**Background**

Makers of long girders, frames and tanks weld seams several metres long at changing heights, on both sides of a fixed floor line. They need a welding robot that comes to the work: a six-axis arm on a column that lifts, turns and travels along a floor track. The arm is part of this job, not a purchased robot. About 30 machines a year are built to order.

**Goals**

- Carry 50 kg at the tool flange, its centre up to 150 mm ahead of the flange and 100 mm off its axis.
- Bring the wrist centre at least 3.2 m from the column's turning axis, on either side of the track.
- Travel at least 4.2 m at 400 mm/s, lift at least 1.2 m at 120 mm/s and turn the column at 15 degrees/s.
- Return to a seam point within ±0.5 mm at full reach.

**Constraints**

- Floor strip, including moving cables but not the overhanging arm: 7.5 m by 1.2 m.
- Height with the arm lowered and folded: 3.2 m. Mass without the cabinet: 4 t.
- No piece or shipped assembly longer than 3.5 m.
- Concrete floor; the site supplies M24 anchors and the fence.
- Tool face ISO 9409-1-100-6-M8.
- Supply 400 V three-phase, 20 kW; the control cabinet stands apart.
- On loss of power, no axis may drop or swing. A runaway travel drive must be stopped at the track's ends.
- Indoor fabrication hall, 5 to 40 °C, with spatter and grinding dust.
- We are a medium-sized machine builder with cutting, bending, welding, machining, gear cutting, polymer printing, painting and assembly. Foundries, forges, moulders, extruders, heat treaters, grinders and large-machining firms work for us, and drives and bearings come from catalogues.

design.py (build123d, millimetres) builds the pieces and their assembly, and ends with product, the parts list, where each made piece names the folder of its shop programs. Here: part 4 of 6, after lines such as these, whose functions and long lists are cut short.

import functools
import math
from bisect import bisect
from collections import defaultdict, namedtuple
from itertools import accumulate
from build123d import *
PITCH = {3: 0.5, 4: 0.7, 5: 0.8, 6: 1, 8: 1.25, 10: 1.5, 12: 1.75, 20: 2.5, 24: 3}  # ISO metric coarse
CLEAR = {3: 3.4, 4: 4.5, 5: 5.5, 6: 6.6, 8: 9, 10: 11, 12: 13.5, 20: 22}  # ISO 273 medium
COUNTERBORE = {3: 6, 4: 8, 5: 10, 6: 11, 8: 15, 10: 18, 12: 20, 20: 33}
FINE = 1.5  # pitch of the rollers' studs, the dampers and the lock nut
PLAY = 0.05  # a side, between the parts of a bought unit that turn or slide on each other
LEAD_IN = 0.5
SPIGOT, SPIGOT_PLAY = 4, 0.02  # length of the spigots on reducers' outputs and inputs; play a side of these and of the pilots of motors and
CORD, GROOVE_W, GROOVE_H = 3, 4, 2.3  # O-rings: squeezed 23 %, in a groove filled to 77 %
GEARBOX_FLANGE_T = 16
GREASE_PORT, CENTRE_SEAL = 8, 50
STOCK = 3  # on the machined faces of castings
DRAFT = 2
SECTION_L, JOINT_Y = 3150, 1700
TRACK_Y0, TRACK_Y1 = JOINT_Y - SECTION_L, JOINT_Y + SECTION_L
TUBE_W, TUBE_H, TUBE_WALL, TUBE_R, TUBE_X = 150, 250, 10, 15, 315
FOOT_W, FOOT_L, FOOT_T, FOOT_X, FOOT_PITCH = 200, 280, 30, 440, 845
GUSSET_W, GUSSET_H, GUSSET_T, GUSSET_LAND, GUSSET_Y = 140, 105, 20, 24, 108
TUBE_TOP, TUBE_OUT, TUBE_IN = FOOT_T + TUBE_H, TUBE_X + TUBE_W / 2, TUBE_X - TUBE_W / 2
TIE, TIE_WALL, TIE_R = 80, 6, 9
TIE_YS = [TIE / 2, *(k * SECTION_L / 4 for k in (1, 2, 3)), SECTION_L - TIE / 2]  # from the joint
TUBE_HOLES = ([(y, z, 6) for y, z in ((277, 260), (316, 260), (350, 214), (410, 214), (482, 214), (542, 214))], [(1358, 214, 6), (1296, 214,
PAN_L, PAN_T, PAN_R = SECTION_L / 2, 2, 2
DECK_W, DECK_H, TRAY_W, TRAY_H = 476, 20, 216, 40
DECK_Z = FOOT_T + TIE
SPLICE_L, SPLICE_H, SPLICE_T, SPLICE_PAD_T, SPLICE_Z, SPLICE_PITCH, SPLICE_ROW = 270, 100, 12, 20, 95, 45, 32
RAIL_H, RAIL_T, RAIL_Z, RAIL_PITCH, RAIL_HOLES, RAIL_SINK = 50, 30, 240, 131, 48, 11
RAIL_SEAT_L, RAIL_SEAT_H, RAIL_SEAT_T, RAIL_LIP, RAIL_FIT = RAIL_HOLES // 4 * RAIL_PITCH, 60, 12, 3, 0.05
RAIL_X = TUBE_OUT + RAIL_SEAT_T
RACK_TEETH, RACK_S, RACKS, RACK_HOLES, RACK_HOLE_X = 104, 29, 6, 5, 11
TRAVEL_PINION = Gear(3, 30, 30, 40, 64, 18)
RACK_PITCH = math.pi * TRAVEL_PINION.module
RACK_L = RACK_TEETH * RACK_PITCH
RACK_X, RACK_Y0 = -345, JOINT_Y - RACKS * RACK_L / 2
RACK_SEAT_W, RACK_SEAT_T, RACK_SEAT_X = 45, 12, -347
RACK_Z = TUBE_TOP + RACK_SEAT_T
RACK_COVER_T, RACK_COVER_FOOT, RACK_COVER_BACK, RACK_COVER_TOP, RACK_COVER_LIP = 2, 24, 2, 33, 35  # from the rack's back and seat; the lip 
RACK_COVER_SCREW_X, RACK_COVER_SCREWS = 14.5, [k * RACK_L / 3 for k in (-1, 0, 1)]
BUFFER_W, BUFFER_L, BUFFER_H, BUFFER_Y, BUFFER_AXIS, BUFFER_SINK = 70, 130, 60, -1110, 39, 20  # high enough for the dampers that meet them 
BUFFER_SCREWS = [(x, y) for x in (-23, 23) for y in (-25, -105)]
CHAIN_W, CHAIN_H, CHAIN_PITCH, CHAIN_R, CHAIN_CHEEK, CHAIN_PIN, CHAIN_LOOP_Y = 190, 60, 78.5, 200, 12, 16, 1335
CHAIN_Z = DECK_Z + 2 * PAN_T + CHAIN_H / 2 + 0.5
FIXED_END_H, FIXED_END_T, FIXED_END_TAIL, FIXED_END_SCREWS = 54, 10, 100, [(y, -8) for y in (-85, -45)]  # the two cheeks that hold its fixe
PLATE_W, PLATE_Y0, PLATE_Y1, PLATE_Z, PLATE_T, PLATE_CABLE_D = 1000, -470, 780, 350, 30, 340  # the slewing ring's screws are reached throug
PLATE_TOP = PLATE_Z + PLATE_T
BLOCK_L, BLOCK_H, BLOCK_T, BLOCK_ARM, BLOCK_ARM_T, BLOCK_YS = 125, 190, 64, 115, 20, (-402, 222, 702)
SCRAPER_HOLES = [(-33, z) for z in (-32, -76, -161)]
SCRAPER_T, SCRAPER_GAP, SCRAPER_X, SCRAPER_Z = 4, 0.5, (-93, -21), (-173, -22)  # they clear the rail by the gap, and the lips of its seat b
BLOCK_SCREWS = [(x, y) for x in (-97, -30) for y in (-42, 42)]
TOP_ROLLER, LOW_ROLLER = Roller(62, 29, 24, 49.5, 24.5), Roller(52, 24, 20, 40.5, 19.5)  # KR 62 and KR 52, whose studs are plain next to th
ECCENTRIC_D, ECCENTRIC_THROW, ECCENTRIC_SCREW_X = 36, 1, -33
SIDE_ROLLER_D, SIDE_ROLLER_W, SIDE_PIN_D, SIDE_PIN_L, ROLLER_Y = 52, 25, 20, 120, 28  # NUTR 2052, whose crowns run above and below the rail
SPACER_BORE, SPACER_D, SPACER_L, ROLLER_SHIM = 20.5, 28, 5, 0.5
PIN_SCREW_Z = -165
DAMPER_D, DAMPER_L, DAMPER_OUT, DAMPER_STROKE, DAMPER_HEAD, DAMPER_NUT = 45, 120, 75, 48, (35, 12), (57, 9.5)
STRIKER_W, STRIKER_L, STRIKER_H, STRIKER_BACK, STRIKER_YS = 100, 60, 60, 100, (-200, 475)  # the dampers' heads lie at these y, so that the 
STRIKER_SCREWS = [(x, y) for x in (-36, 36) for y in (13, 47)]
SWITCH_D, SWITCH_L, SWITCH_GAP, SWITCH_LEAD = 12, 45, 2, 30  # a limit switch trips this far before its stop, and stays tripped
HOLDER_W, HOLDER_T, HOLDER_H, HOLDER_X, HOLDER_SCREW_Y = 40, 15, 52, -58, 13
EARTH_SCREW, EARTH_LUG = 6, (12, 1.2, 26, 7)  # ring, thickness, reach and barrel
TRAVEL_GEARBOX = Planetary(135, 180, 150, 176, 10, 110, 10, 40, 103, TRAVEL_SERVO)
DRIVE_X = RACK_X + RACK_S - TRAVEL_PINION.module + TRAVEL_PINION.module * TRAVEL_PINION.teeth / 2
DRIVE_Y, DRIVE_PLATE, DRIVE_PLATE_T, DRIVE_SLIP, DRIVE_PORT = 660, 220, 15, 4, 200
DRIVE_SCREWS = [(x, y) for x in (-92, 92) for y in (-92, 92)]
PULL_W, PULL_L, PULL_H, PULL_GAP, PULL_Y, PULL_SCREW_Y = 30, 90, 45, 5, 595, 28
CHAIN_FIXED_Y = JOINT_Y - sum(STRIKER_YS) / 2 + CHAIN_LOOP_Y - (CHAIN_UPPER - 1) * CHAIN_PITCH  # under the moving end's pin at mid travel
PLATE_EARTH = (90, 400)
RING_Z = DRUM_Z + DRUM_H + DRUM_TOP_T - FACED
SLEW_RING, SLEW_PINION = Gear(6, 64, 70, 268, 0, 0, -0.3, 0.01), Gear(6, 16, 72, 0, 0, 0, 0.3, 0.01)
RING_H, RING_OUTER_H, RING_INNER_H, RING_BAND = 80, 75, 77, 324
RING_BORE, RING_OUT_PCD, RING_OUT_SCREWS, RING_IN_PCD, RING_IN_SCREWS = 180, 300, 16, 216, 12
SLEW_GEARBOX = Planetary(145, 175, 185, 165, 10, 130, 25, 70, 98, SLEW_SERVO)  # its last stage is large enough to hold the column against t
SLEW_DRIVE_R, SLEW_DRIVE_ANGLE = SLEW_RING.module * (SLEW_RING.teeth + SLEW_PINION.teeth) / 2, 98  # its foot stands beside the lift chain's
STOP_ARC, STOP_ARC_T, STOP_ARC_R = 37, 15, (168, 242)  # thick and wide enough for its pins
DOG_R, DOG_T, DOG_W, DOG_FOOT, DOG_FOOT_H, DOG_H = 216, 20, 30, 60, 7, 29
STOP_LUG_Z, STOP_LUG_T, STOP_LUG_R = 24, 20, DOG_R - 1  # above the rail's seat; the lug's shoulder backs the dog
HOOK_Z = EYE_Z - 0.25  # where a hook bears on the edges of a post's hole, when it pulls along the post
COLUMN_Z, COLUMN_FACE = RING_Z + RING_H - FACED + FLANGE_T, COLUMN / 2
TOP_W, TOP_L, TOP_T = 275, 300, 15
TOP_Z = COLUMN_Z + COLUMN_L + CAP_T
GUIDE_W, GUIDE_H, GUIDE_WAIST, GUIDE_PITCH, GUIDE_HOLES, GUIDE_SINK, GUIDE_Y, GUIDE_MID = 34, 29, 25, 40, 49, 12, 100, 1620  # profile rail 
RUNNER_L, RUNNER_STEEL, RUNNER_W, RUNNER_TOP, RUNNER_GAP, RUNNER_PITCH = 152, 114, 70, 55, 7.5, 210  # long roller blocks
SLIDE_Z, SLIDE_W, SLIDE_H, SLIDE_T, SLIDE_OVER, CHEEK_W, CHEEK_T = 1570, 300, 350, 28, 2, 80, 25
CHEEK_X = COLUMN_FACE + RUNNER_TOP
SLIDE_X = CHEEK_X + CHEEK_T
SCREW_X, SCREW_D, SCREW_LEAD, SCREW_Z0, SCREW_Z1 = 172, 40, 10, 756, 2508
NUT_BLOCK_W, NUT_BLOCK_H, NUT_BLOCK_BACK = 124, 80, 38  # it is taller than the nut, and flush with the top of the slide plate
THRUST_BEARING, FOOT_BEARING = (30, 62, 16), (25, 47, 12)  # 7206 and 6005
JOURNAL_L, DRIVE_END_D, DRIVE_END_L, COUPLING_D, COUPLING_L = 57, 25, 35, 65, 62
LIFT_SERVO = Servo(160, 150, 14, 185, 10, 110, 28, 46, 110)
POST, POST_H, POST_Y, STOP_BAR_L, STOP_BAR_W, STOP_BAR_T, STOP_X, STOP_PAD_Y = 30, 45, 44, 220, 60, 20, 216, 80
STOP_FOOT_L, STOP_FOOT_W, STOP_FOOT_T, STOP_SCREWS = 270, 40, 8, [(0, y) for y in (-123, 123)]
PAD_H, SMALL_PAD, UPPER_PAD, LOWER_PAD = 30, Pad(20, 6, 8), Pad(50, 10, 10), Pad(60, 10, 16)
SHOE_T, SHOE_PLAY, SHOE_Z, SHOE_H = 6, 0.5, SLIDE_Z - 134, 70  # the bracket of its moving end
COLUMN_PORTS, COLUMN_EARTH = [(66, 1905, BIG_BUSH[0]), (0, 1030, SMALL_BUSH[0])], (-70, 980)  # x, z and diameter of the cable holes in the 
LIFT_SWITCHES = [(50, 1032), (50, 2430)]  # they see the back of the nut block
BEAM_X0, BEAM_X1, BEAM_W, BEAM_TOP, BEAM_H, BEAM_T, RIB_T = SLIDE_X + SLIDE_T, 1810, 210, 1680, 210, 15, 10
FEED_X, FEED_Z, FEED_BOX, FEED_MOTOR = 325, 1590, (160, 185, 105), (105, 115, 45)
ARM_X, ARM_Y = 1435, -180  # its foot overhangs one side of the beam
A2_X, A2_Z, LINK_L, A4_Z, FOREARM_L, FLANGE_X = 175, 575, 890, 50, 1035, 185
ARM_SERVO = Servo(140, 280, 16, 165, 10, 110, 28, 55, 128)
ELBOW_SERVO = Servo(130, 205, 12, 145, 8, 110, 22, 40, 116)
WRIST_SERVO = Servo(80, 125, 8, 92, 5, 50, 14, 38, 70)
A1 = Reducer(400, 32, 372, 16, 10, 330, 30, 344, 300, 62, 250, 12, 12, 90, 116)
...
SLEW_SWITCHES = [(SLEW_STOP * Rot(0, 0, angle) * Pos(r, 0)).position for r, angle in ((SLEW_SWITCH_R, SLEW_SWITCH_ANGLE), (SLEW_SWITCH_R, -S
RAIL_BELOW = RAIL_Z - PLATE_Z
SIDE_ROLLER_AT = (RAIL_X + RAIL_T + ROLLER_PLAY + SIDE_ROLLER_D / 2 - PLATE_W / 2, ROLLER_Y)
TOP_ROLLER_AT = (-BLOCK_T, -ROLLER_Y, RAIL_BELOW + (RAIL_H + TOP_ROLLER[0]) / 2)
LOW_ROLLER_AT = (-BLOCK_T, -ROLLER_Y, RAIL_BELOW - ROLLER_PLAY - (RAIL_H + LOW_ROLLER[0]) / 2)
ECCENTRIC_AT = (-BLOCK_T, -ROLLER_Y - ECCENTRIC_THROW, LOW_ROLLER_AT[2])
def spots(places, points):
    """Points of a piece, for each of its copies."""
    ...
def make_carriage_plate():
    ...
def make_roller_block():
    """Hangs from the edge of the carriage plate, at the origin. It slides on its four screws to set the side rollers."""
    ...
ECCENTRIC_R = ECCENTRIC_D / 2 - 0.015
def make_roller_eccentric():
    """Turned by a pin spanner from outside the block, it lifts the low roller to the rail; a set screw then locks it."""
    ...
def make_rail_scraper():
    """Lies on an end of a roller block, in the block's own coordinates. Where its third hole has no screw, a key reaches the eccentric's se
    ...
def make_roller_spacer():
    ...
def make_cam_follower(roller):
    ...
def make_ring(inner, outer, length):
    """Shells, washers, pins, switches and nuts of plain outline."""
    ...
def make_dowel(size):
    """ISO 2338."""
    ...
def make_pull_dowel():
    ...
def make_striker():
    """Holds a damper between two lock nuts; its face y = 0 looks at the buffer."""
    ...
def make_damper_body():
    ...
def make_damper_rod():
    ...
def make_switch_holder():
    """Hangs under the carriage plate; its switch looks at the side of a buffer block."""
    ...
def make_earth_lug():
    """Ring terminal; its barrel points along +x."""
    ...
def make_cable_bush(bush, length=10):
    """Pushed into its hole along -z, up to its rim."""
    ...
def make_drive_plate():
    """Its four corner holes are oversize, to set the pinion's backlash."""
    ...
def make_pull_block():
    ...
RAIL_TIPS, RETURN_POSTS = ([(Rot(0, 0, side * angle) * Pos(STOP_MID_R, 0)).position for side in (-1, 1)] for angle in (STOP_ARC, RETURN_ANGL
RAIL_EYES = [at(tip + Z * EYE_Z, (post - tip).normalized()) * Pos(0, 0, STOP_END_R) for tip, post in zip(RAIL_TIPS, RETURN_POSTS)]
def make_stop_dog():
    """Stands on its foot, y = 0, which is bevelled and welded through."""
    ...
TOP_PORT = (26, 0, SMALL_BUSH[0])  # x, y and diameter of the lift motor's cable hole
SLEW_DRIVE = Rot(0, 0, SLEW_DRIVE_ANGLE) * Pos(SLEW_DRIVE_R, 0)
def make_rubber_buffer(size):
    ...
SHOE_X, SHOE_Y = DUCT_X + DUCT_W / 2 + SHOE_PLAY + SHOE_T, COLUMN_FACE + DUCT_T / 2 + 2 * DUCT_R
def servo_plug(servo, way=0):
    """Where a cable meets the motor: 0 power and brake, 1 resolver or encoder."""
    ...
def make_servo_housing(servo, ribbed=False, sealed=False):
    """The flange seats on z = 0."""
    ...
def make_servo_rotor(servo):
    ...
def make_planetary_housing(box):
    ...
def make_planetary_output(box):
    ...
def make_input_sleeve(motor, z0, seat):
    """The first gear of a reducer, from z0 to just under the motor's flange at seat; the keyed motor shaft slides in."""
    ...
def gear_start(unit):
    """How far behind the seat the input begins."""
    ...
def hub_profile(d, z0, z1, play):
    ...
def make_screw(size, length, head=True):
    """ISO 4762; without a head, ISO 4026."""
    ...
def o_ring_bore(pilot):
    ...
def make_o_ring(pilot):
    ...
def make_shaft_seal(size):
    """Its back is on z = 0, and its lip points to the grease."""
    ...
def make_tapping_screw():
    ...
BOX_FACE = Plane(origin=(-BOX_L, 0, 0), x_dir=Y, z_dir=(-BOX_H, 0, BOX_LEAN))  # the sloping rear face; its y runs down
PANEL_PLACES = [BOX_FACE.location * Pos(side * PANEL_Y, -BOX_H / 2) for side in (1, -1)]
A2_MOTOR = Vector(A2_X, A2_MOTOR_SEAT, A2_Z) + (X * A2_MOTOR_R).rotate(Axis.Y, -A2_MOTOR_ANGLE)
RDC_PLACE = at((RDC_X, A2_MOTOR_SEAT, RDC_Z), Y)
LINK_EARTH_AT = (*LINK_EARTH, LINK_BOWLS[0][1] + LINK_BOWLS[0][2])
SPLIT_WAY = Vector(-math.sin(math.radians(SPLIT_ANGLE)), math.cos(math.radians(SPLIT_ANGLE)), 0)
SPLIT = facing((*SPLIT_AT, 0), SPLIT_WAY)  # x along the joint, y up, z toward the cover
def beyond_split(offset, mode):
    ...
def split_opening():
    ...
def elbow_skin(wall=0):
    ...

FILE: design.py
def form_elbow():
    with BuildPart() as form:
        add(elbow_skin())
        turn([(0, A3_SEAT - STOCK), (A3.rim / 2, A3_SEAT - STOCK), (A3.rim / 2 + 3, -55), (0, -55)], way=Y)
        for x, length, y0, y1, top in ELBOW_RIBS:
            rib(x, top - 35, (length, 70), y0, y1)
        turn([(0, HOSE_PORT_Y), (HOSE_PORT_D / 2 + 14, HOSE_PORT_Y), (HOSE_PORT_D / 2 + 24, -90), (0, -90)], (HOSE_PORT[0], 0, HOSE_PORT[1]), Y)
        turn([(0, 0), (ELBOW_DIMPLE_D / 2, 0), (ELBOW_DIMPLE_D / 2 + 6, 15), (0, 15)], ELBOW_DIMPLE, -Y, CUT)
    return form.part


def core_elbow():
    with BuildPart() as core:
        add(elbow_skin(ELBOW_WALL))
        beyond_split(-SPLIT_RIM, CUT)
        block(A4_X - A4.back_t + STOCK, 400, -300, 300, -300, 300, CUT)
        extrude(split_opening().moved(Pos(SPLIT_WAY * -(SPLIT_RIM + 6))), SPLIT_RIM + 50)
        boss([(A4_X - A4.back_t - 10, 0, A4_Z)], X, A4.back - 2 * STOCK, 100)
        turn([(0, -200), (A3.back / 2 - STOCK, -200), (A3.back / 2 - STOCK, A3_SEAT + 20), (A3.back / 2 + 3, A3_SEAT + 28), (A3.back / 2 + 3, -50), (0, -50)], way=Y)
        boss([(HOSE_PORT[0], -70, HOSE_PORT[1])], -Y, HOSE_PORT_D, 90)
    return core.part


def make_elbow_housing():
    with BuildPart() as housing:
        add(form_elbow())
        beyond_split(0, CUT)
        add(core_elbow(), mode=CUT)
        block(A4_X, 400, -300, 300, -300, 300, CUT)
        bore([(A4_X, 0, A4_Z)], X, A4.back, A4.back_t + 1)
        tap(circle((A4_X, 0, A4_Z), X, A4.pcd, A4.screws, 180 / A4.screws), X, A4.screw, 15)
        block(-300, 300, -300, A3_SEAT, -300, 300, CUT)
        bore([(0, A3_SEAT, 0)], -Y, A3.back, 26)
        tap(circle((0, A3_SEAT, 0), -Y, A3.pcd, A3.screws, 180 / A3.screws), -Y, A3.screw, 18)
        tap([SPLIT.from_local_coords(p) for p in COVER_SCREWS], SPLIT_WAY, 5, 8)
    return housing.part


def make_elbow_cover():
    seats = [SPLIT.from_local_coords((*p, COVER_GRIP)) for p in COVER_SCREWS]
    with BuildPart() as room:
        add(elbow_skin(COVER_WALL))
        beyond_split(COVER_GRIP, Mode.INTERSECT)
        extrude(split_opening(), COVER_GRIP + 1, both=True)
    with BuildPart() as cover:
        add(elbow_skin())
        beyond_split(0, Mode.INTERSECT)
        add(room.part, mode=CUT)
        bore(seats, SPLIT_WAY, COVER_HOLE, COVER_GRIP)
        bore(seats, -SPLIT_WAY, COUNTERBORE[5], 250)
    return cover.part

def make_gear_case():
    """Covers the A4 spur pair and carries its motor; the open side, z = 0, seats on the reducer with a spigot and an O-ring, and x points to the motor."""
    depth = GEAR_CASE_T - GEAR_CASE_FLOOR
    with BuildPart() as case:
        with BuildSketch() as outline:
            Polygon(*GEAR_CASE, align=None)
            fillet(outline.vertices(), 8)
        extrude(amount=GEAR_CASE_T)
        spigot(0, -Z, *GEAR_CASE_SPIGOT)
        bore([(0, 0, GEAR_CASE_POCKET[1])], Z, GEAR_CASE_POCKET[0], GEAR_CASE_T)
        bore([(0, 0, depth)], Z, GEAR_CASE_RECESS, GEAR_CASE_T)
        bore(level(GEAR_CASE_PORTS, GEAR_CASE_T), Z, GREASE_PORT, GEAR_CASE_FLOOR)
        bore([(0, 0, GEAR_CASE_T)], Z, A4_SLEEVE.bore, GEAR_CASE_FLOOR)
        bore([(0, 0, depth)], -Z, A4_SLEEVE.seat, A4_SLEEVE.seat_length)
        bore([(A4_MOTOR_Y, 0, GEAR_CASE_T)], Z, WRIST_SERVO.pilot, GEAR_CASE_T - PINION_FLOOR)
        tap(circle((A4_MOTOR_Y, 0, GEAR_CASE_T), Z, WRIST_SERVO.pcd, 4, 45), Z, WRIST_SERVO.screw, 8)
        bore(level(GEAR_CASE_SCREWS, GEAR_CASE_T), Z, CLEAR[6], GEAR_CASE_T)
    return case.part


def form_forearm():
    half = lambda y: [(y - BAND_BEVEL, BAND_H / 2 + 0.8 * BAND_BEVEL), (y, BAND_H / 2), (y, -BAND_H / 2), (y - BAND_BEVEL, -BAND_H / 2 - 0.8 * BAND_BEVEL)]
    with BuildPart() as form:
        add(body(FOREARM_ROWS, plane=SIDEWAYS))
        for side in (-1, 1):
            loft([Face(Wire.make_polygon([(x, side * y, z) for y, z in half(width)])) for x, width in BAND_ROWS], ruled=True)
    return form.part


def core_forearm():
    with BuildPart() as core:
        turn(FOREARM_ROOM, way=X)
    return core.part


def joint_screws(x):
    return [(at((x, 0, 0), X, angle) * Pos(JOINT_PCD / 2, 0)).position for angle in JOINT_ANGLES]


NOTCH_X = TUBE_LENGTH - JOINT_GRIP - NOTCH_L / 2


def make_forearm():
    with BuildPart() as forearm:
        add(form_forearm())
        add(core_forearm(), mode=CUT)
        block(-10, 0, -150, 150, -150, 150, CUT)
        block(TUBE_LENGTH, TUBE_LENGTH + 10, -150, 150, -150, 150, CUT)
        turn([(0, -7), (JOINT_PILOT / 2, -7), (JOINT_PILOT / 2, -LEAD_IN), (JOINT_PILOT / 2 + LEAD_IN, 0), (0, 0)], (TUBE_LENGTH, 0, 0), X, CUT)
        for way in (Y, -Y):  # notches for the screws of the wrist
            with BuildSketch(facing(way * NOTCH_Y + X * NOTCH_X, way)):
                with Locations((0, NOTCH_Z + 40), (0, -NOTCH_Z - 40)):
                    RectangleRounded(NOTCH_L, 80, 5.5)
            extrude(amount=50, mode=CUT)
        bore(joint_screws(TUBE_LENGTH), X, CLEAR[10], JOINT_GRIP)
        bore([(0, 0, 0)], -X, A4.spigot, SPIGOT + 1)
        bore(circle((0, 0, 0), -X, A4.out_pcd, A4.out_screws), -X, CLEAR[A4.out_screw], FOREARM_FLOOR)
    return forearm.part


def make_clamp_ring():
    with BuildPart() as ring:
        add(make_ring(*CLAMP_RING))
        bore(circle((0, 0, 0), -Z, A4.out_pcd, A4.out_screws), -Z, CLEAR[A4.out_screw], CLAMP_RING[2])
    return ring.part


def side_outline(plane, inset):
    """Outline of the cheek and its cover, from the ear back past the motor."""
    back, r, h = SIDE_BACK + inset, EAR_R - inset, SIDE_H - inset
    angle = math.atan2(h, SIDE_WAIST) - math.acos(r / math.hypot(SIDE_WAIST, h))
    half = [(r * math.cos(angle), r * math.sin(angle)), (SIDE_WAIST, h), (back, h)]
    with BuildSketch(plane) as outline:
        with BuildLine():
            FilletPolyline(*half, *[(x, -z) for x, z in half[::-1]], radius=18)
            ThreePointArc((half[0][0], -half[0][1]), (r, 0), half[0])
        make_face()
    return outline.sketch.face()


def form_wrist_housing():
    with BuildPart() as form:
        add(body(WRIST_ROWS, plane=SIDEWAYS))
        loft([side_outline(facing(Y * y, Y), inset) for y, inset in ((0, -2.5), (SIDE_Y + STOCK, 0))], ruled=True)
    return form.part


def core_wrist_housing():
    with BuildPart() as core:
        with BuildSketch(Plane.XZ.offset(-FORK_Y)):
            Polygon(*FORK_GAP, *[(x, -z) for x, z in FORK_GAP[::-1]], align=None)
        extrude(amount=FORK_Y + 110)
        with BuildSketch(Plane.YZ.offset(WRIST_ROOM_X[0])):
            RectangleRounded(2 * WRIST_ROOM_Y, WRIST_ROOM_H, 26)
        extrude(amount=WRIST_ROOM_X[1] - WRIST_ROOM_X[0])
        boss([(WRIST_ROOM_X[0] + 8, 0, 0)], -X, 100, 70)
        with BuildSketch(facing((A5_MOTOR_X, -52, 0), Y)):
            RectangleRounded(WRIST_ROOM_H - 1, WRIST_ROOM_H - 1, 4)
        extrude(amount=170)
        boss([Y * 30], Y, A5.front - 2 * STOCK, 88)
    return core.part


def make_wrist_housing():
    side = at(Y * SIDE_Y, Y)
    with BuildPart() as housing:
        add(form_wrist_housing())
        add(core_wrist_housing(), mode=CUT)
        turn([(0, -20), (120, -20), (120, 0), (JOINT_PILOT / 2 - 0.03, 0), (JOINT_PILOT / 2 - 0.03, -5), (0, -5)], (WRIST_JOINT, 0, 0), X, CUT)
        tap(joint_screws(WRIST_JOINT), -X, 10, 18)
        extrude(side_outline(facing(Y * SIDE_Y, Y), -4), 20, dir=Y, mode=CUT)
        tap(spots([side * Pos(A5_MOTOR_X, 0)], MOTOR_PLATE_SCREWS), Y, 5, 10)
        tap(spots([side], SIDE_SCREWS), Y, 4, 10)
        bore([Y * SIDE_Y], Y, A5_PILOT, SIDE_Y - FORK_Y)
        bore([Y * SIDE_Y], Y, A5.rim + 1, SIDE_Y - EAR_SEAT_Y)
        bore(circle(Y * EAR_SEAT_Y, Y, A5.pcd, A5.screws, 180 / A5.screws), Y, A5.screw, EAR_SEAT_Y - FORK_Y)
        bore([(WRIST_PORT_X, SIDE_Y, 0)], Y, WRIST_PORT_D, 20)
        bore([(x, DIMPLE_Y - 30, z) for x, z in DIMPLES], -Y, DIMPLE_D, 30)
    return housing.part


def make_motor_plate():
    """Slides in its slots to tighten the belt."""
    with BuildPart() as plate:
        with BuildSketch():
            RectangleRounded(*MOTOR_PLATE, 12)
            with Locations(*MOTOR_PLATE_SCREWS):
                SlotCenterToCenter(BELT_SLIDE, CLEAR[5], mode=CUT)
        extrude(amount=MOTOR_PLATE_T)
        bore([(0, 0, 0)], -Z, WRIST_SERVO.pilot, MOTOR_PLATE_T)
        bore(circle((0, 0, 0), -Z, WRIST_SERVO.pcd, 4, 45), -Z, WRIST_SERVO.screw, MOTOR_PLATE_T)
    return plate.part


def belt_cover_skin(wall):
    """Crowned, with a ridge along it; with a wall, the room inside."""
    swell = [(0, 0), (18, 2), (34, 8), (SIDE_COVER_H + 1, 22)]  # height and inset
    top = SIDE_COVER_H - wall
    with BuildPart() as skin:
        loft([side_outline(Plane.XY.offset(z - wall), inset + wall) for z, inset in swell])
        with BuildSketch(Plane.YZ):
            Polygon((0, top), (100, top - 100 * SIDE_COVER_RIDGE), (100, 80), (-100, 80), (-100, top - 100 * SIDE_COVER_RIDGE), align=None)
        extrude(amount=400, both=True, mode=CUT)
    return skin.part


def make_belt_cover():
    """Seats on z = 0, about the fifth axis."""
    with BuildPart() as room:
        add(belt_cover_skin(SIDE_COVER_WALL))
        bore(level(SIDE_SCREWS, SIDE_COVER_H), Z, 13, 2 * SIDE_COVER_H)
    with BuildPart() as cover:
        add(belt_cover_skin(0))
        add(room.part, mode=CUT)
        counterbore(level(SIDE_SCREWS, SIDE_COVER_H), Z, 4, SIDE_COVER_H, SIDE_COVER_H - SIDE_COVER_GRIP)
    return cover.part


def form_wrist_body():
    faces = []
    for y in (HUB_NEAR - STOCK, 0, HUB_Y + STOCK):
        r = HUB_R - abs(y) * math.tan(math.radians(DRAFT))
        with BuildSketch(facing(Y * y, Y)) as outline:
            Circle(r)
            Rectangle(A6_RIM_X + 10, 2 * r, align=(Align.MIN, Align.CENTER))
        faces.append(outline.sketch.face())
    with BuildPart() as form:
        loft(faces, ruled=True)
        turn([(0, A6_RIM_X - 2.5), (A6_RIM_D / 2, A6_RIM_X), (A6_RIM_D / 2, A6_X + STOCK), (0, A6_X + STOCK)], way=X)
    return form.part


BELT_X = A6_MOTOR_X + WRIST_SERVO.shaft_length - BELT_MID
BELT_WINDOW_X = A6_CHAMBER_X + BELT_WINDOW[0] / 2
BRACKET_6_SCREWS = [(A6_MOTOR_X + BRACKET_6_T / 2, z) for z in (-BRACKET_6_SCREW_Z, BRACKET_6_SCREW_Z)]


HUB_BORES = [(A5_SLEEVE.bore, HUB_FLOOR), (A5_SLEEVE.seat, SPIGOT + 1 + A5_SLEEVE.seat_length), (A5.spigot, SPIGOT + 1)]


def make_wrist_body():
    near = lambda spots: [(x, HUB_NEAR, z) for x, z in spots]
    with BuildPart() as wrist:
        add(form_wrist_body())
        block(-100, POD_X[1] + 0.4, HUB_Y, 100, -100, 100, CUT)
        block(-100, POD_X[1] + 0.4, -100, HUB_NEAR, -100, 100, CUT)
        block(A6_X, A6_X + 10, -100, 100, -100, 100, CUT)
        bore([X * A6_X], X, A6.back, A6.back_t + 0.5)
        bore([X * A6_X], X, A6_CHAMBER, A6_X - A6_CHAMBER_X)
        tap(circle(X * A6_X, X, A6.pcd, A6.screws, 180 / A6.screws), X, A6.screw, 10)
        bore(near([(0, 0)]), -Y, HUB_POCKET, HUB_Y - HUB_NEAR - HUB_FLOOR)
        for d, depth in HUB_BORES:
            bore([Y * HUB_Y], Y, d, depth)
        bore(circle(Y * HUB_Y, Y, A5.out_pcd, A5.out_screws), Y, CLEAR[A5.out_screw], HUB_FLOOR)
        with BuildSketch(facing((BELT_WINDOW_X, HUB_NEAR, 0), -Y)):
            RectangleRounded(*BELT_WINDOW, 7.5)
        extrude(amount=HUB_NEAR, mode=CUT)
        tap(near(BRACKET_6_SCREWS), -Y, 5, 10)
        tap(near(POD_SCREWS), -Y, 4, 10)
    return wrist.part


def make_motor_bracket():
    """Stands on its edge +x; the A6 motor seats on z = 0 and slides in its slots to tighten the belt."""
    w, h = BRACKET_6
    with BuildPart() as bracket:
        with BuildSketch() as outline:
            Rectangle(w, h)
            chamfer(outline.vertices().group_by(Axis.X)[0], 12)
            SlotCenterToCenter(BELT_SLIDE, WRIST_SERVO.pilot, mode=CUT)
            with PolarLocations(WRIST_SERVO.pcd / 2, 4, 45, rotate=False):
                SlotCenterToCenter(BELT_SLIDE, CLEAR[WRIST_SERVO.screw] + 1, mode=CUT)
        extrude(amount=BRACKET_6_T)
        counterbore([(-w / 2, y, BRACKET_6_T / 2) for x, y in BRACKET_6_SCREWS], -X, 5, w, w - BRACKET_6_GRIP)
    return bracket.part


def make_nut_plate():
    """Takes the A6 motor's screws behind its bracket."""
    with BuildPart() as plate:
        with BuildSketch():
            RectangleRounded(WRIST_SERVO.frame, WRIST_SERVO.frame, 6)
            Circle(WRIST_SERVO.pilot / 2, mode=CUT)
        extrude(amount=NUT_PLATE_T)
        bore(circle((0, 0, 0), -Z, WRIST_SERVO.pcd, 4, 45), -Z, WRIST_SERVO.screw, NUT_PLATE_T)
    return plate.part


def pod_skin(wall):
    """A ridged section along x, rounded off at its rear."""
    sections = []
    for x, inset in ((POD_X[0] + wall, 15), (POD_X[0] + 4 + wall, 7), (POD_X[0] + 16, 2), (POD_X[0] + 36, 0), (POD_X[1] - wall, 0)):
        half = [(y + (inset + wall if k else wall), max(z - inset - wall, 0)) for k, (y, z) in enumerate(POD_SECTION)]
        sections.append(Wire.make_polygon([(x, y, z) for y, z in half] + [(x, y, -z) for y, z in half[-2::-1]]))
    return Solid.make_loft(sections, ruled=True)


def make_motor_pod():
    """Covers the A6 motor and its belt, on the side of the wrist body."""
    outside = [(x, POD_SECTION[-1][0], z) for x, z in POD_SCREWS]
    height = HUB_NEAR - POD_SECTION[-1][0]
    with BuildPart() as room:
        add(pod_skin(POD_WALL))
        bore(outside, -Y, 14, 2 * height)
    with BuildPart() as pod:
        add(pod_skin(0))
        add(room.part, mode=CUT)
        counterbore(outside, -Y, 4, height, height - SIDE_COVER_GRIP)
    return pod.part


TOOL_FLANGE = [(A6.spigot / 2, 0), (TOOL_D / 2 - 1, 0), (TOOL_D / 2, 1), (TOOL_D / 2, TOOL_T - 1), (TOOL_D / 2 - 1, TOOL_T), (TOOL_PILOT / 2 + LEAD_IN, TOOL_T), (TOOL_PILOT / 2, TOOL_T - LEAD_IN), (TOOL_PILOT / 2, TOOL_T - 6), (A6.spigot / 2, TOOL_T - 6)]


def make_tool_flange():
    with BuildPart() as flange:
        turn(TOOL_FLANGE)
        counterbore(circle((0, 0, TOOL_T), Z, A6.out_pcd, A6.out_screws), Z, A6.out_screw, TOOL_T, 7)
        bore(circle((0, 0, TOOL_T), Z, TOOL_PCD, 6, 0), Z, 8, TOOL_T)
        bore(circle((0, 0, TOOL_T), Z, TOOL_PCD, 1, 90), Z, TOOL_PIN, 10)
        bore([(*TOOL_DOWEL_AT, 0)], -Z, TOOL_DOWEL[0], TOOL_T - 6)
    return flange.part


# ================================================================ the assembly's books
PIECES, BODIES, PLACES, LENGTHS = {}, defaultdict(list), {}, {}
WHITE, ORANGE, DARK, GREY, BRIGHT, BLACK = "white paint", "#ff7a00 paint", "#3c3c3e paint", "#8a8c90 paint", "steel", "blackened steel"
S235, S355, C45, ALLOY, IRON, A356, AL6061 = "mild steel S235", "structural steel S355", "steel C45", "alloy steel 42CrMo4", "ductile iron", "aluminium A356", "aluminium 6061-T6"


def copies(name, *numbers):
    return [f"{name}-{k}" for k in numbers or range(1, len(PLACES[name]) + 1)]


def fit(name, part, on, places, entry):
    """The copies of a piece; on is the body that carries them, or one body for each."""
    PIECES[name], PLACES[name] = entry, places if isinstance(places, list) else [places]
    for k, copy in enumerate(copies(name)):
        BODIES[on if isinstance(on, str) else on[k]].append(copy)
    return [place * part for place in PLACES[name]]


def made(name, part, on, places, material, finish, same_as=None):
    return fit(name, part, on, places, {"folder": (same_as or name).lower().replace(" ", "_"), "material": material, "finish": finish})


def bought(name, part, on, places, sold_as, finish=BRIGHT, grams=None, **more):
    return fit(name, part, on, places, {"bought": sold_as, "finish": finish, **({"grams": grams} if grams else {}), **more})


def screws(name, size, length, on, places, head=True, locked=False):
    """Cap screws are class 12.9, tightened by torque, and only to that of class 8.8 in aluminium and thin plate; set screws, and screws that spin, shake or can't be preloaded, go in with thread lock."""
    LENGTHS[name] = length
    sold_as = f"{'ISO4762' if head else 'ISO4026'} M{size}x{length}" + " thread lock" * (locked or not head)
    return bought(name, make_screw(size, length, head), on, places, sold_as, BRIGHT if head else BLACK)


def tapping_screws(name, on, places):
    LENGTHS[name] = 9.5
    return bought(name, make_tapping_screw(), on, places, "TAPPING 2.9x9.5")


def each(places, points, way=Z):
    """Places at points of each copy of a piece, looking that way."""
    return [place * at(point, way) for place in (places if isinstance(places, list) else [places]) for point in points]


def threads(points, way, size, depth, male=False, pitch=None):
    return [{"male": male, "d": size, "pitch": pitch or PITCH[size], "from": [*Vector(p)], "to": [*(Vector(p) - way * depth)]} for p in points]


def motor_screws(place, servo):
    return each(place, circle((0, 0, servo.flange), Z, servo.pcd, 4, 45))


def rim_screws(place, unit, way=Z):
    return each(place, circle((0, 0, unit.rim_t if way == Z else 0), Z, unit.pcd, unit.screws, 180 / unit.screws), way)


def output_screws(place, unit, grip):
    return each(place, circle((0, 0, unit.out_z + grip), Z, unit.out_pcd, unit.out_screws))


def set_screw(place, gear, length):
    return place * at((0, gear.bore / 2 + length, set_screw_z(gear)), Y)


def output_threads(unit):
    return threads(circle((0, 0, unit.out_z), Z, unit.out_pcd, unit.out_screws), Z, unit.out_screw, 2 * unit.out_screw + 2)


def motor_threads(box):
    return threads(circle((0, 0, box.length), Z, box.motor.pcd, 4, 45), Z, box.motor.screw, 22)


def input_threads(end):
    return threads(circle((0, 0, end.end), Z, end.pcd, 6), Z, end.screw, 2 * end.screw + 2)


def o_rings(name, pilot, on, places):
    """In the grooves round a pilot."""
    return bought(name, make_o_ring(pilot), on, each(places, [(0, 0, GROOVE_H / 2)]), f"O-ring {o_ring_bore(pilot)} x {CORD}, NBR 70", "black rubber", material="rubber NBR")


def dowels(name, size, on, places):
    """Half in each of the two faces that meet at their places."""
    return bought(name, make_dowel(size), on, each(places, [(0, 0, -size[1] / 2)]), f"ISO2338 {size[0]}x{size[1]}")


def track_rollers(name, roller, point, grams):
    stud = threads([(0, 0, -roller.plain)], Z, roller.stud, roller.length - roller.plain, True, FINE)
    return bought(name, make_cam_follower(roller), "carriage", each(BLOCK_PLACES, [point], -X), f"stud track roller KR {roller.d}, thread lock", grams=grams, threads=stud)


def bushes(name, size, on, places):
    return bought(name, make_cable_bush(size), on, places, f"rubber cable grommet, hole {size[0]}, bore {size[1]}", "black rubber", material="rubber EPDM")


def pads(name, size, on, places, grams, kind="rubber buffer", material="rubber"):
    return bought(name, make_rubber_buffer(size), on, places, f"{kind} {size.d} x {PAD_H} with M{size.stud} stud", "black rubber", grams, material=material, threads=threads([(0, 0, 0)], Z, size.stud, size.stud_length, True))


def shaft_seal(name, size, on, place, grams):
    return bought(name, make_shaft_seal(size), on, place, "radial shaft seal {} x {} x {}, NBR".format(*size), "black rubber", grams, material="rubber NBR")


def switch(name, on, places):
    return bought(name, make_ring(0, SWITCH_D, SWITCH_L), on, places, "inductive proximity switch M12 x 1, 24 V, range 4, thread lock", grams=25, threads=threads([(0, 0, 0)], -Z, SWITCH_D, SWITCH_L, True, 1))


def put(names, way, travel=400, **more):
    """A step of the order; a name without a number means all copies of that piece."""
    names = [names] if isinstance(names, str) else names
    return {"put": [copy for name in names for copy in (copies(name) if name in PLACES else [name])], "from": [*way], "travel": travel, **more}


def drive(name, *numbers, travel=None, **more):
    """Steps that run these screws in, one for each way that they point."""
    ways = defaultdict(list)
    for copy in copies(name, *numbers):
        ways[tuple(round(v, 6) + 0.0 for v in Plane(PLACES[name][int(copy.split("-")[-1]) - 1]).z_dir)].append(copy)
    return [put(names, way, travel or LENGTHS.get(name, 50) + 20, **more) for way, names in ways.items()]


def group(name, *steps):
    return {"group": name, "steps": [step for item in steps for step in (item if isinstance(item, list) else [item])]}


def hinge(name, on, moves, point, axis, span=None):
    return {"name": name, "type": "hinge", "on": on, "moves": moves, "at": [*Vector(point)], "axis": [*axis], **({"range": span} if span else {})}


def shaft(name, on, place):
    """A body that turns without end about the z axis of its place."""
    return hinge(name, on, name, place.position, Plane(place).z_dir)


def slide(name, on, moves, point, axis, span):
    return {**hinge(name, on, moves, point, axis, span), "type": "slide"}


def couple(follows, driver, ratio, *between, **more):
    return {"follows": follows, "drive": driver, **({"ratio": ratio} if ratio else {}), "between": [name if name[-1].isdigit() else f"{name}-1" for name in between], **more}


def servo_drive(joint, motor, rated, speed, peak=2.5):
    return {"joint": joint, "by": [f"{motor} servo-1", f"{motor} rotor-1"], "rated": rated, "peak": rated * peak, "speed": speed, "brake": True}


def way_on(body, place, *points):
    """Corners of a cable's way, given about a place on a body."""
    return [(body, (place * Pos(point)).position) for point in points]


def bent(way, radius, lane=(0, 0)):
    """Points and directions along a way whose corners are bent at a radius, in one lane of the bundle."""
    bodies, corners = zip(*way)
    legs = [(b - a).normalized() for a, b in zip(corners, corners[1:])]
    side = facing(corners[0], legs[0]).x_dir if min(abs(legs[0].X), 1 - abs(legs[0].X)) < 1e-6 else Z.cross(legs[0]).normalized()
    spot = lambda body, point, leg: (body, point + side * lane[0] + leg.cross(side) * lane[1], leg)
    points = [spot(bodies[0], corners[0], legs[0])]
    for body, corner, a, b in zip(bodies[1:], corners[1:], legs, legs[1:]):
        angle = a.get_angle(b)
        reach = radius * max(math.tan(math.radians(angle / 2)), 0.35)
        points.append(spot(body, corner - a * reach, a))
        side = side.rotate(Axis((0, 0, 0), a.cross(b)), angle) if angle > 0.01 else side
        points.append(spot(body, corner + b * reach, b))
    return points + [spot(bodies[-1], corners[-1], legs[-1])]


def cable(d, *runs):
    points = [point for run in runs for point in run]
    points = [b for a, b in zip([None, *points], points) if not a or (b[1] - a[1]).length > 1]
    return {"d": d, "finish": "black rubber", "through": [[body, [round(v, 1) for v in point], [round(v, 3) for v in leg]] for body, point, leg in points]}


def into(body, motor, servo, plug, back):
    """The last two corners of the way to a motor's power (0) or feedback (1) plug."""
    return way_on(body, motor, servo_plug(servo, plug) + X * back, servo_plug(servo, plug))


if __name__ == "__main__":
    SIDES = (1, -1)
    FLIP = Rot(180, 0, 0)

    # Track: the front section first, and on each the side of the buffers first.
    tube_places = lambda side: [lay((side * TUBE_X, JOINT_Y + end * SECTION_L, FOOT_T + TUBE_H / 2), end * X, -end * Y) for end in (-1, 1)]
    ties = [at((-TUBE_IN, JOINT_Y + end * y, FOOT_T + TIE / 2), X) for end in (-1, 1) for y in TIE_YS]
    feet = [at((side * FOOT_X, JOINT_Y + end * SECTION_L / 2 + (k - 1.5) * FOOT_PITCH, 0), Z, 90 - 90 * side) for end in (-1, 1) for side in SIDES for k in range(4)]
    gussets = each(feet, [(TUBE_OUT - FOOT_X, y + GUSSET_T / 2, FOOT_T) for y in (-GUSSET_Y, GUSSET_Y)], -Y)
    splices = [at((side * (TUBE_OUT + SPLICE_PAD_T), JOINT_Y, SPLICE_Z), side * X) for side in SIDES]
    splice_pads = [place * Pos(end * SPLICE_L / 4, 0, -SPLICE_PAD_T) for end in (-1, 1) for place in splices]
    rail_seats = [lay((side * TUBE_OUT, JOINT_Y + end * k * RAIL_SEAT_L, RAIL_Z), end * Y, side * X) for end in (-1, 1) for side in SIDES for k in (0, 1)]
    rails = lambda number: [at((side * RAIL_X, RAIL_ENDS[number], RAIL_Z), side * X) for side in SIDES]
    rail_screws = [at((side * (RAIL_X + RAIL_T - RAIL_SINK), y, RAIL_Z), side * X) for side in SIDES for y in RAIL_HOLE_YS]
    rack_seats = [at((RACK_SEAT_X, y, TUBE_TOP), Z, 90) for y in (RACK_Y0, JOINT_Y)]
    racks = [at((RACK_X, RACK_Y0 + k * RACK_L, RACK_Z), Z, 90) for k in range(RACKS)]
    rack_covers = [lay((RACK_X, RACK_Y0 + (k + 0.5) * RACK_L, RACK_Z), X, -Y) for k in range(RACKS)]
    pans = [Pos(0, TRACK_Y0 + k * PAN_L, DECK_Z) for k in range(4)]
    fixed_end = [lay((side * (TRAY_W / 2 - PAN_T - FIXED_END_T / 2), CHAIN_FIXED_Y, CHAIN_Z), Y, X) for side in SIDES]
    fixed_end_screws = [at((side * TRAY_W / 2, CHAIN_FIXED_Y + y, CHAIN_Z + z), side * X) for side in SIDES for y, z in FIXED_END_SCREWS]
    buffers = [at((TUBE_X, BUFFER_Y, TUBE_TOP)), at((TUBE_X, 2 * JOINT_Y - BUFFER_Y, TUBE_TOP), Z, 180)]
    plungers, PLUNGERS = each(buffers, [(0, 0, BUFFER_AXIS)], Y), ["front plunger", "rear plunger"]

    # Carriage and slew.
    travel_radius = TRAVEL_PINION.module * TRAVEL_PINION.teeth / 2
    drive_plate = Pos(DRIVE_X, DRIVE_Y, PLATE_TOP)
    travel_box = drive_plate * Pos(0, 0, DRIVE_PLATE_T)
    travel_shaft = travel_box * Rot(0, 0, math.degrees((DRIVE_Y - RACK_Y0) % RACK_PITCH / travel_radius))
    travel_pinion, travel_motor = travel_shaft * Pos(0, 0, -TRAVEL_GEARBOX.shaft_length), travel_box * Pos(0, 0, TRAVEL_GEARBOX.length)
    ring = at((0, 0, RING_Z), Z, 90)
    slew_box = SLEW_DRIVE * Pos(0, 0, COLUMN_Z)
    slew_shaft, slew_motor = slew_box * Rot(0, 0, (180 + (SLEW_DRIVE_ANGLE - 90) * SLEW_RING.teeth) / SLEW_PINION.teeth), slew_box * Pos(0, 0, SLEW_GEARBOX.length)
    stop_hub, slew_lug = ring * Pos(0, 0, RING_H - RING_INNER_H), SLEW_STOP * Rot(0, 0, 180) * Pos(0, 0, STOP_LUG_Z)
    dog, on_rail = make_stop_dog(), lay((DOG_R, 0, STOP_ARC_T), Y, X)
    eyes = [SLEW_STOP * eye for eye in RAIL_EYES]
    posts = [SLEW_STOP * at(post, Z, 90 + math.degrees(math.atan2((post - tip).Y, (post - tip).X))) for tip, post in zip(RAIL_TIPS, RETURN_POSTS)]
    return_springs = each(eyes, [(0, 0, HOOK_Z)])
    gearbox_input = lambda box: make_input_sleeve(box.motor, box.length - box.motor.shaft_length - 20, box.length)
    eccentrics = [place * lay(Vector(ECCENTRIC_AT) + X * BLOCK_T, Y, -X) for place in BLOCK_PLACES]
    scrapers = [place * Pos(0, end * (BLOCK_L + SCRAPER_T) / 2, 0) for end in (-1, 1) for place in BLOCK_PLACES]
    scraper_screws = [screw for end, holes in ((-1, SCRAPER_HOLES[:2]), (1, SCRAPER_HOLES)) for screw in each(BLOCK_PLACES, [(x, end * (BLOCK_L / 2 + SCRAPER_T), z) for x, z in holes], end * Y)]
    on_pin = lambda *heights: each(BLOCK_PLACES, [(*SIDE_ROLLER_AT, RAIL_BELOW + z) for z in heights])
    dampers, DAMPERS = each(STRIKER_PLACES, [(0, -STRIKER_BACK, BUFFER_BELOW)], -Y), ["front damper", "rear damper"]
    damper_nuts = [place * at((0, y, BUFFER_BELOW), way) for place in STRIKER_PLACES for y, way in ((0, -Y), (STRIKER_L, Y))]
    switches = each(HOLDER_PLACES, [(-HOLDER_X - BUFFER_W / 2 - SWITCH_GAP, 0, BUFFER_BELOW)], -X) + [at((SCREW_X - NUT_BLOCK_BACK - SWITCH_GAP, y, z), -X) for y, z in LIFT_SWITCHES]
    *end_switches, home_switch = (at(point + Z * (rise - SWITCH_GAP), -Z) for point, rise in zip(SLEW_SWITCHES, (0, 0, STOP_LUG_Z)))

    # Column, slide and cantilever.
    guides = [lay((COLUMN_FACE, side * GUIDE_Y, GUIDE_MID), -side * Z, X) for side in SIDES]
    runners = [lay((COLUMN_FACE, side * GUIDE_Y, SLIDE_Z + z), -side * Z, X) for side in SIDES for z in (-RUNNER_PITCH / 2, RUNNER_PITCH / 2)]
    cheeks = [lay((CHEEK_X, side * GUIDE_Y, SLIDE_Z), -side * Z, X) for side in SIDES]
    slide_plate = at((SLIDE_X, 0, SLIDE_Z), X)
    on_screw = lambda z: Pos(SCREW_X, 0, z)
    thrust_bearings = [on_screw(SCREW_Z1 + k * THRUST_BEARING[2]) for k in (0, 1)]
    above_bearings, foot_bearing = on_screw(SCREW_Z1 + 2 * THRUST_BEARING[2]), on_screw(SCREW_Z0 - FOOT_BEARING[2])
    lift_motor = on_screw(TOP_Z + TOP_T) * Rot(0, 0, 180)
    coupling = lift_motor * Pos(0, 0, -LIFT_SERVO.shaft_length - 2 - COUPLING_L / 2)
    ball_screw = on_screw(SCREW_Z0) * Rot(0, 0, 180)
    stop_foot = Pos(STOP_X, 0, COLUMN_Z)
    stop_top = COLUMN_Z + STOP_FOOT_T + POST_H + STOP_BAR_T
    carrier, shoe = Pos(SHOE_X, SLIDE_W / 2, SHOE_Z), Pos(SHOE_X, SHOE_Y, SHOE_Z)
    ports = [at((x, COLUMN_FACE, z), Y) for x, z, d in COLUMN_PORTS] + [at((*TOP_PORT[:2], TOP_Z + TOP_T))]
    beam_floor = BEAM_TOP - BEAM_H
    feed, cable_clamp = (at((FEED_X, side * BEAM_W / 2, FEED_Z), side * Y) for side in (-1, 1))

    # Arm.
    foot = Pos(ARM_X, ARM_Y, BEAM_TOP)

    shoulder = foot * Pos(A2_X, 0, A2_Z)
    link, elbow = shoulder * lay((0, 0, 0), Z, -Y), shoulder * Pos(0, 0, LINK_L)
    forearm, wrist = elbow * Pos(FOREARM_X0, 0, A4_Z), elbow * Pos(FOREARM_L, 0, A4_Z)
    box = foot * Pos(TRUNK_X, 0, 0)
    panels, panel_face = [box * place for place in PANEL_PLACES], box * BOX_FACE.offset(PANEL_T).location
    inlet = panel_face * Pos(INLET_Y, -INLET_Z)
    converter = foot * RDC_PLACE
    a1, a2, a3, a4 = foot * at((0, 0, TURRET_Z), -Z), shoulder * at(Y * A2_SEAT, -Y), elbow * at(Y * A3_SEAT, -Y), elbow * at((A4_X, 0, A4_Z), X)
    a5, a6 = wrist * at(Y * (HUB_Y + A5.out_z), -Y), wrist * at(X * A6_X, X)
    a1_wheel, a1_motor = a1 * FLIP * Pos(0, 0, A1_INPUT.end), foot * at((A1_MOTOR_X, 0, A1_MOTOR_Z), Z, 90)
    a1_rotor = a1_motor * Rot(0, 0, 180 / A1_PINION.teeth)
    a1_pinion = a1_rotor * Pos(0, 0, TURRET_Z + A1_INPUT.end - 1 - A1_MOTOR_Z)
    a1_stop, stop_lug = foot * Pos(0, 0, BASE_STOP_Z), a1 * Rot(0, 0, 180) * Pos(0, 0, A1.rim_t)
    a2_motor, a2_rotor, a2_input = foot * at(A2_MOTOR, Y, 180), foot * at(A2_MOTOR, Y, -A2_MOTOR_ANGLE), shoulder * at(Y * A2_SEAT, Y, -A2_MOTOR_ANGLE)
    a2_wheel, a2_pinion = a2_input * Pos(0, 0, A2_INPUT.end), a2_rotor * Pos(0, 0, A2_SEAT + A2_INPUT.end - 1 - A2_MOTOR_SEAT)
    a3_motor = a3 * FLIP * Pos(0, 0, A3.back_t) * Rot(0, 0, -90)
    a3_taps, a4_taps = circle((0, 0, -A3.back_t), -Z, ELBOW_SERVO.pcd, 4, 45), level(GEAR_CASE_SCREWS, -A4.back_t)
    gear_case, a4_wheel = a4 * FLIP * Pos(0, 0, A4.back_t), a4 * FLIP * Pos(0, 0, A4_INPUT.end)
    a4_motor = gear_case * Pos(A4_MOTOR_Y, 0, GEAR_CASE_T) * Rot(0, 0, 180)
    a4_rotor = a4_motor * Rot(0, 0, 180 / A4_PINION.teeth)
    a4_pinion = a4_rotor * Pos(0, 0, A4_INPUT.end - 1 - A4.back_t - GEAR_CASE_T)
    cheek = wrist * at(Y * SIDE_Y, Y)
    motor_plate, to_pulley = cheek * Pos(A5_MOTOR_X, 0), Pos(0, 0, PULLEY_Y - SIDE_Y)
    a5_motor, a5_pulley = motor_plate * Rot(0, 180, 0), cheek * to_pulley
    a6_motor, a6_bracket = wrist * at((A6_MOTOR_X, A6_MOTOR_Y, 0), -X), wrist * at((A6_MOTOR_X, A6_MOTOR_Y, 0), X)
    small_pulleys = [a5_motor * FLIP * to_pulley, *(wrist * at((BELT_X + BELT_MID, y, 0), -X) for y in (A6_MOTOR_Y, 0))]
    hollow = lambda unit, end: hub_profile(end.d, gear_start(unit), end.end, PLAY)
    arm_servo, arm_rotor, wrist_servo, wrist_rotor = make_servo_housing(ARM_SERVO, sealed=True), make_servo_rotor(ARM_SERVO), make_servo_housing(WRIST_SERVO), make_servo_rotor(WRIST_SERVO)
    a1_rim_screws = [place for k, place in enumerate(rim_screws(a1, A1)) if abs(2 * k + 1 - A1.screws) > A1_LUG_SCREWS]  # those at the rear hold the lug

    # These links have earth lugs, the others are earthed through their motors. The track's lug takes the site's conductor.
    along, height, size = TUBE_HOLES[1][0]
    EARTHED = ["track", "carriage", "column", "slide", "link arm"]
    lugs = [at((-TUBE_IN, TRACK_Y1 - along, height), X, -90), at((*PLATE_EARTH, PLATE_Z), -Z, -90), at((COLUMN_EARTH[0], COLUMN_FACE, COLUMN_EARTH[1]), Y, -90), box * at((0, *BASE_EARTH), -X), link * at(LINK_EARTH_AT, Z, 180)]

    TRAVEL_MOTOR = "AC servo motor 400 V 3 kW 9.5 N m with safety-rated absolute encoder and 24 V brake 15 N m"
    SLEW_MOTOR = "AC servo motor 400 V 2 kW 6.4 N m with absolute encoder and 24 V brake 13 N m"
    LIFT_MOTOR = "AC servo motor 400 V 3 kW 20 N m with absolute encoder and 24 V brake 30 N m"
    # The arm's motors are wound for 6,000 rpm at 1 N m/A; their power is what they give for good, and they give more in a move.
    ARM_MOTOR = "AC servo motor 400 V 5 kW 20 N m, 6000 rpm, with resolver and 24 V brake 26 N m"
    ELBOW_MOTOR = "AC servo motor 400 V 3.5 kW 11 N m, 6000 rpm, with resolver and 24 V brake 15 N m"
    WRIST_MOTOR = "AC servo motor 400 V 1 kW 2.4 N m, 6000 rpm, with resolver and 24 V brake 3.5 N m"
    TRAVEL_UNIT = f"planetary gearbox 140, {TRAVEL_RATIO}:1"
    SLEW_UNIT = f"planetary slewing gearbox {SLEW_GEARBOX.flange}, {SLEW_RATIO}:1, 1 arcmin, 3000 N m peak, with taper roller bearings and hardened and ground pinion shaft, module {SLEW_PINION.module}, {SLEW_PINION.teeth} teeth"
    A1_UNIT = f"hollow cycloidal reducer size 200, {A1_RATIO}:1, with main bearings and lip seal"
    A2_UNIT = f"cycloidal reducer size 320, {A2_RATIO}:1, centre input, with main bearings and lip seal"
    A3_UNIT = f"cycloidal reducer size 160, {A3_RATIO}:1, with main bearings and lip seal"
    A4_UNIT = f"hollow cycloidal reducer size 25, {A4_RATIO}:1, with main bearings for 1850 N m of tilt, and seals"
    A5_UNIT = f"hollow strain wave reducer size 32, {WRIST_RATIO}:1, with crossed roller bearing and seals"
    A6_UNIT = f"strain wave reducer size 32, {WRIST_RATIO}:1, input shaft, with crossed roller bearing and seals"
    RING_UNIT = f"preloaded crossed roller slewing ring 392 x {RING_BORE} x {RING_H}, module {SLEW_RING.module}, {SLEW_RING.teeth} hardened and ground outside teeth, sealed"
    GUIDE_UNIT, SCREW_UNIT = "profile rail roller guide size 35, 1950 long, with two long blocks, C 75 kN, C0 155 kN", "ball screw 40 x 10 with flanged nut, safety nut and machined ends"
    PLUG_UNIT = "heavy-duty connector size 24 B, 400 V 40 A, inlet and latched hood"
    DAMPER_UNIT = f"safety shock absorber M{DAMPER_D} x 1.5, stroke {DAMPER_STROKE}, 1360 J, with return spring"
    PU_BUFFER = {"kind": "polyurethane buffer 95 Shore A,", "material": "TPU"}

    assembly = Compound(children=[
        *made("Buffer tube", make_buffer_tube(), "track", tube_places(1), S355, WHITE),  # Buffer tube
        *made("Front rack tube", make_rack_tube(0), "track", tube_places(-1)[0], S355, WHITE),  # Front rack tube
        *made("Rear rack tube", make_rack_tube(1), "track", tube_places(-1)[1], S355, WHITE),  # Rear rack tube
        *made("Cross tie", make_cross_tie(), "track", ties, S355, WHITE),  # Cross tie
        *made("Foot", make_foot(), "track", feet, S235, WHITE),  # Foot
        *made("Foot gusset", make_foot_gusset(), "track", gussets, S235, WHITE),  # Foot gusset
        *made("Splice pad", make_splice_pad(), "track", splice_pads, S235, WHITE),  # Splice pad
        *made("Splice plate", make_splice_plate(), "track", splices, S235, WHITE),  # Splice plate
        *screws("Splice screw", 12, 30, "track", each(splices, level(SPLICE_SCREWS, SPLICE_T))),  # Splice screw
        *made("Rail seat", make_rail_seat(), "track", rail_seats, S235, WHITE),  # Rail seat
        *made("Front rail", make_rail(0), "track", rails(0), C45, BRIGHT),  # Front rail
        *made("Long rail", make_rail(1), "track", rails(1), C45, BRIGHT),  # Long rail
        *made("Short rail", make_rail(2), "track", rails(2), C45, BRIGHT),  # Short rail
        *made("Rear rail", make_rail(3), "track", rails(3), C45, BRIGHT),  # Rear rail
        *screws("Rail screw", 10, 30, "track", rail_screws),  # Rail screw
        *made("Rack seat", make_rack_seat(), "track", rack_seats, S235, WHITE),  # Rack seat
        *made("Rack", make_rack(), "track", racks, C45, BRIGHT),  # Rack
        *screws("Rack screw", 8, 30, "track", each(racks, [(x, -RACK_HOLE_X, RACK_S - 9) for x in RACK_HOLE_XS])),  # Rack screw
        *made("Rack cover", make_rack_cover(), "track", rack_covers, S235, WHITE),  # Rack cover
        *screws("Rack cover screw", 6, 12, "track", each(rack_covers, [(-RACK_COVER_SCREW_X, RACK_COVER_T, z) for z in RACK_COVER_SCREWS], Y), locked=True),  # Rack cover screw
        *made("Deck pan", make_deck_pan(), "track", pans, S235, WHITE),  # Deck pan
        *made("Chain tray", make_chain_tray(), "track", each(pans, [(0, 0, PAN_T)]), S235, WHITE),  # Chain tray
        *bought("Tray washer", make_ring(6.4, 12, 1.6), "track", each(pans, level(PAN_SCREWS, 2 * PAN_T)), "ISO7089 M6"),  # Tray washer
        *screws("Tray screw", 6, 12, "track", each(pans, level(PAN_SCREWS, 2 * PAN_T + 1.6)), locked=True),  # Tray screw
        *bought("Chain fixed end", make_fixed_end(), "track", fixed_end, f"cheek of the fixed end bracket for energy chain {CHAIN_W} x {CHAIN_H}, zinc-plated steel", "zinc steel", 480, threads=threads(level(FIXED_END_SCREWS, FIXED_END_T / 2), Z, 6, FIXED_END_T)),  # Chain fixed end
        *screws("Fixed end screw", 6, 12, "track", fixed_end_screws, locked=True),  # Fixed end screw
        *made("Buffer block", make_buffer_block(), "track", buffers, S235, WHITE),  # Buffer block
        *screws("Buffer screw", 12, 50, "track", each(buffers, level(BUFFER_SCREWS, BUFFER_H - BUFFER_SINK))),  # Buffer screw
        *made("Buffer spring", make_buffer_spring(), "track", plungers, "spring steel", BLACK),  # Buffer spring
        *made("Buffer plunger", make_buffer_plunger(), PLUNGERS, plungers, C45, "zinc steel"),  # Buffer plunger
        *bought("Plunger washer", make_ring(8.4, 24, 2), PLUNGERS, each(plungers, [(0, 0, -BUFFER_L)], -Z), "large washer ISO7093 M8"),  # Plunger washer
        *screws("Plunger screw", 8, 16, PLUNGERS, each(plungers, [(0, 0, -BUFFER_L - 2)], -Z), locked=True),  # Plunger screw

        *made("Carriage plate", make_carriage_plate(), "carriage", Pos(0, 0, PLATE_Z), S235, WHITE),  # Carriage plate
        *made("Roller block", make_roller_block(), "carriage", BLOCK_PLACES, S355, WHITE),  # Roller block
        *screws("Block screw", 12, 35, "carriage", each(BLOCK_PLACES, level(BLOCK_SCREWS, PLATE_T - 13))),  # Block screw
        *track_rollers("Top roller", TOP_ROLLER, TOP_ROLLER_AT, 800),  # Top roller
        *made("Roller eccentric", make_roller_eccentric(), "carriage", eccentrics, C45, BLACK),  # Roller eccentric
        *screws("Eccentric set screw", 8, 12, "carriage", each(BLOCK_PLACES, [(ECCENTRIC_SCREW_X, ECCENTRIC_AT[1] - ECCENTRIC_R - 12, ECCENTRIC_AT[2])], -Y), False),  # Eccentric set screw
        *made("Rail scraper", make_rail_scraper(), "carriage", scrapers, S235, "zinc steel"),  # Rail scraper
        *screws("Rail scraper screw", 6, 10, "carriage", scraper_screws, locked=True),  # Rail scraper screw
        *track_rollers("Low roller", LOW_ROLLER, LOW_ROLLER_AT, 470),  # Low roller
        *bought("Side roller", make_ring(SIDE_PIN_D, SIDE_ROLLER_D, SIDE_ROLLER_W), "carriage", on_pin(-SPACER_L / 2 - SIDE_ROLLER_W, SPACER_L / 2), "track roller NUTR 2052, 20 x 52 x 25, crowned, sealed", grams=320),  # Side roller
        *made("Roller spacer", make_roller_spacer(), "carriage", on_pin(-SPACER_L / 2), S355, BLACK),  # Roller spacer
        *bought("Roller shim", make_ring(SIDE_PIN_D, SPACER_D, ROLLER_SHIM), "carriage", on_pin(-SPACER_L / 2 - SIDE_ROLLER_W - ROLLER_SHIM, SPACER_L / 2 + SIDE_ROLLER_W), "shim ring DIN 988 20 x 28 x 0.5", grams=1.2),  # Roller shim
        *bought("Roller pin", make_pull_dowel(), "carriage", each(BLOCK_PLACES, [(*SIDE_ROLLER_AT, -BLOCK_H)]), "hardened dowel pin with extraction thread 20 m6 x 120"),  # Roller pin
        *screws("Pin set screw", 8, 12, "carriage", each(BLOCK_PLACES, [(SIDE_ROLLER_AT[0] + SIDE_PIN_D / 2 + 12, ROLLER_Y, PIN_SCREW_Z)], X), False),  # Pin set screw
        *made("Striker", make_striker(), "carriage", STRIKER_PLACES, S235, WHITE),  # Striker
        *screws("Striker screw", 12, 60, "carriage", each(STRIKER_PLACES, level(STRIKER_SCREWS, 15 - STRIKER_H), -Z)),  # Striker screw
        *bought("Damper", make_damper_body(), "carriage", dampers, DAMPER_UNIT, BLACK, 1000, threads=threads([(0, 0, -DAMPER_OUT)], Z, DAMPER_D, DAMPER_L, True, FINE)),  # Damper
        *bought("Damper rod", make_damper_rod(), DAMPERS, dampers, DAMPER_UNIT, grams=260),  # Damper rod
        *bought("Damper nut", make_ring(DAMPER_D, *DAMPER_NUT), "carriage", damper_nuts, "slotted lock nut M45 x 1.5", BLACK, 65, threads=threads([(0, 0, 0)], -Z, DAMPER_D, DAMPER_NUT[1], pitch=FINE)),  # Damper nut
        *made("Switch holder", make_switch_holder(), "carriage", HOLDER_PLACES, S235, WHITE),  # Switch holder
        *screws("Holder screw", 6, 60, "carriage", each(HOLDER_PLACES, level(HOLDER_SCREWS, -HOLDER_H), -Z)),  # Holder screw
        *switch("Limit switch", ["carriage"] * 2 + ["column"] * 2 + ["carriage"] * 2, switches + end_switches),  # Limit switch
        *switch("Home switch", "carriage", home_switch),  # Home switch
        *bought("Earth lug", make_earth_lug(), EARTHED, lugs, "crimp ring terminal M6, 10 mm2, toothed", grams=4, material="copper"),  # Earth lug
        *screws("Earth screw", EARTH_SCREW, 10, EARTHED, each(lugs, [(0, 0, EARTH_LUG[1])])),  # Earth screw
        *made("Drive plate", make_drive_plate(), "carriage", drive_plate, S235, WHITE),  # Drive plate
        *bought("Drive washer", make_ring(13, 24, 2.5), "carriage", each(travel_box, level(DRIVE_SCREWS, 0)), "ISO7089 M12"),  # Drive washer
        *screws("Drive screw", 12, 35, "carriage", each(travel_box, level(DRIVE_SCREWS, 2.5))),  # Drive screw
        *made("Pull block", make_pull_block(), "carriage", Pos(PULL_X, PULL_Y, PLATE_TOP), S235, WHITE),  # Pull block
        *screws("Pull block screw", 10, 65, "carriage", each(Pos(), level(PULL_SCREWS, PLATE_TOP + PULL_H))),  # Pull block screw
        *screws("Backlash adjusting screw", 8, 50, "carriage", at((PULL_X - PULL_W / 2, PULL_Y, PLATE_TOP + DRIVE_PLATE_T / 2), -X), locked=True),  # Backlash adjusting screw
        *bought("Travel gearbox", make_planetary_housing(TRAVEL_GEARBOX), "carriage", travel_box, TRAVEL_UNIT, WHITE, 11500, threads=motor_threads(TRAVEL_GEARBOX) + threads(circle((0, 0, 0), -Z, TRAVEL_GEARBOX.pcd, 4, 45), -Z, TRAVEL_GEARBOX.screw, GEARBOX_FLANGE_T)),  # Travel gearbox
        *bought("Travel gearbox output", make_planetary_output(TRAVEL_GEARBOX), "travel pinion", travel_shaft, TRAVEL_UNIT, grams=5000),  # Travel gearbox output
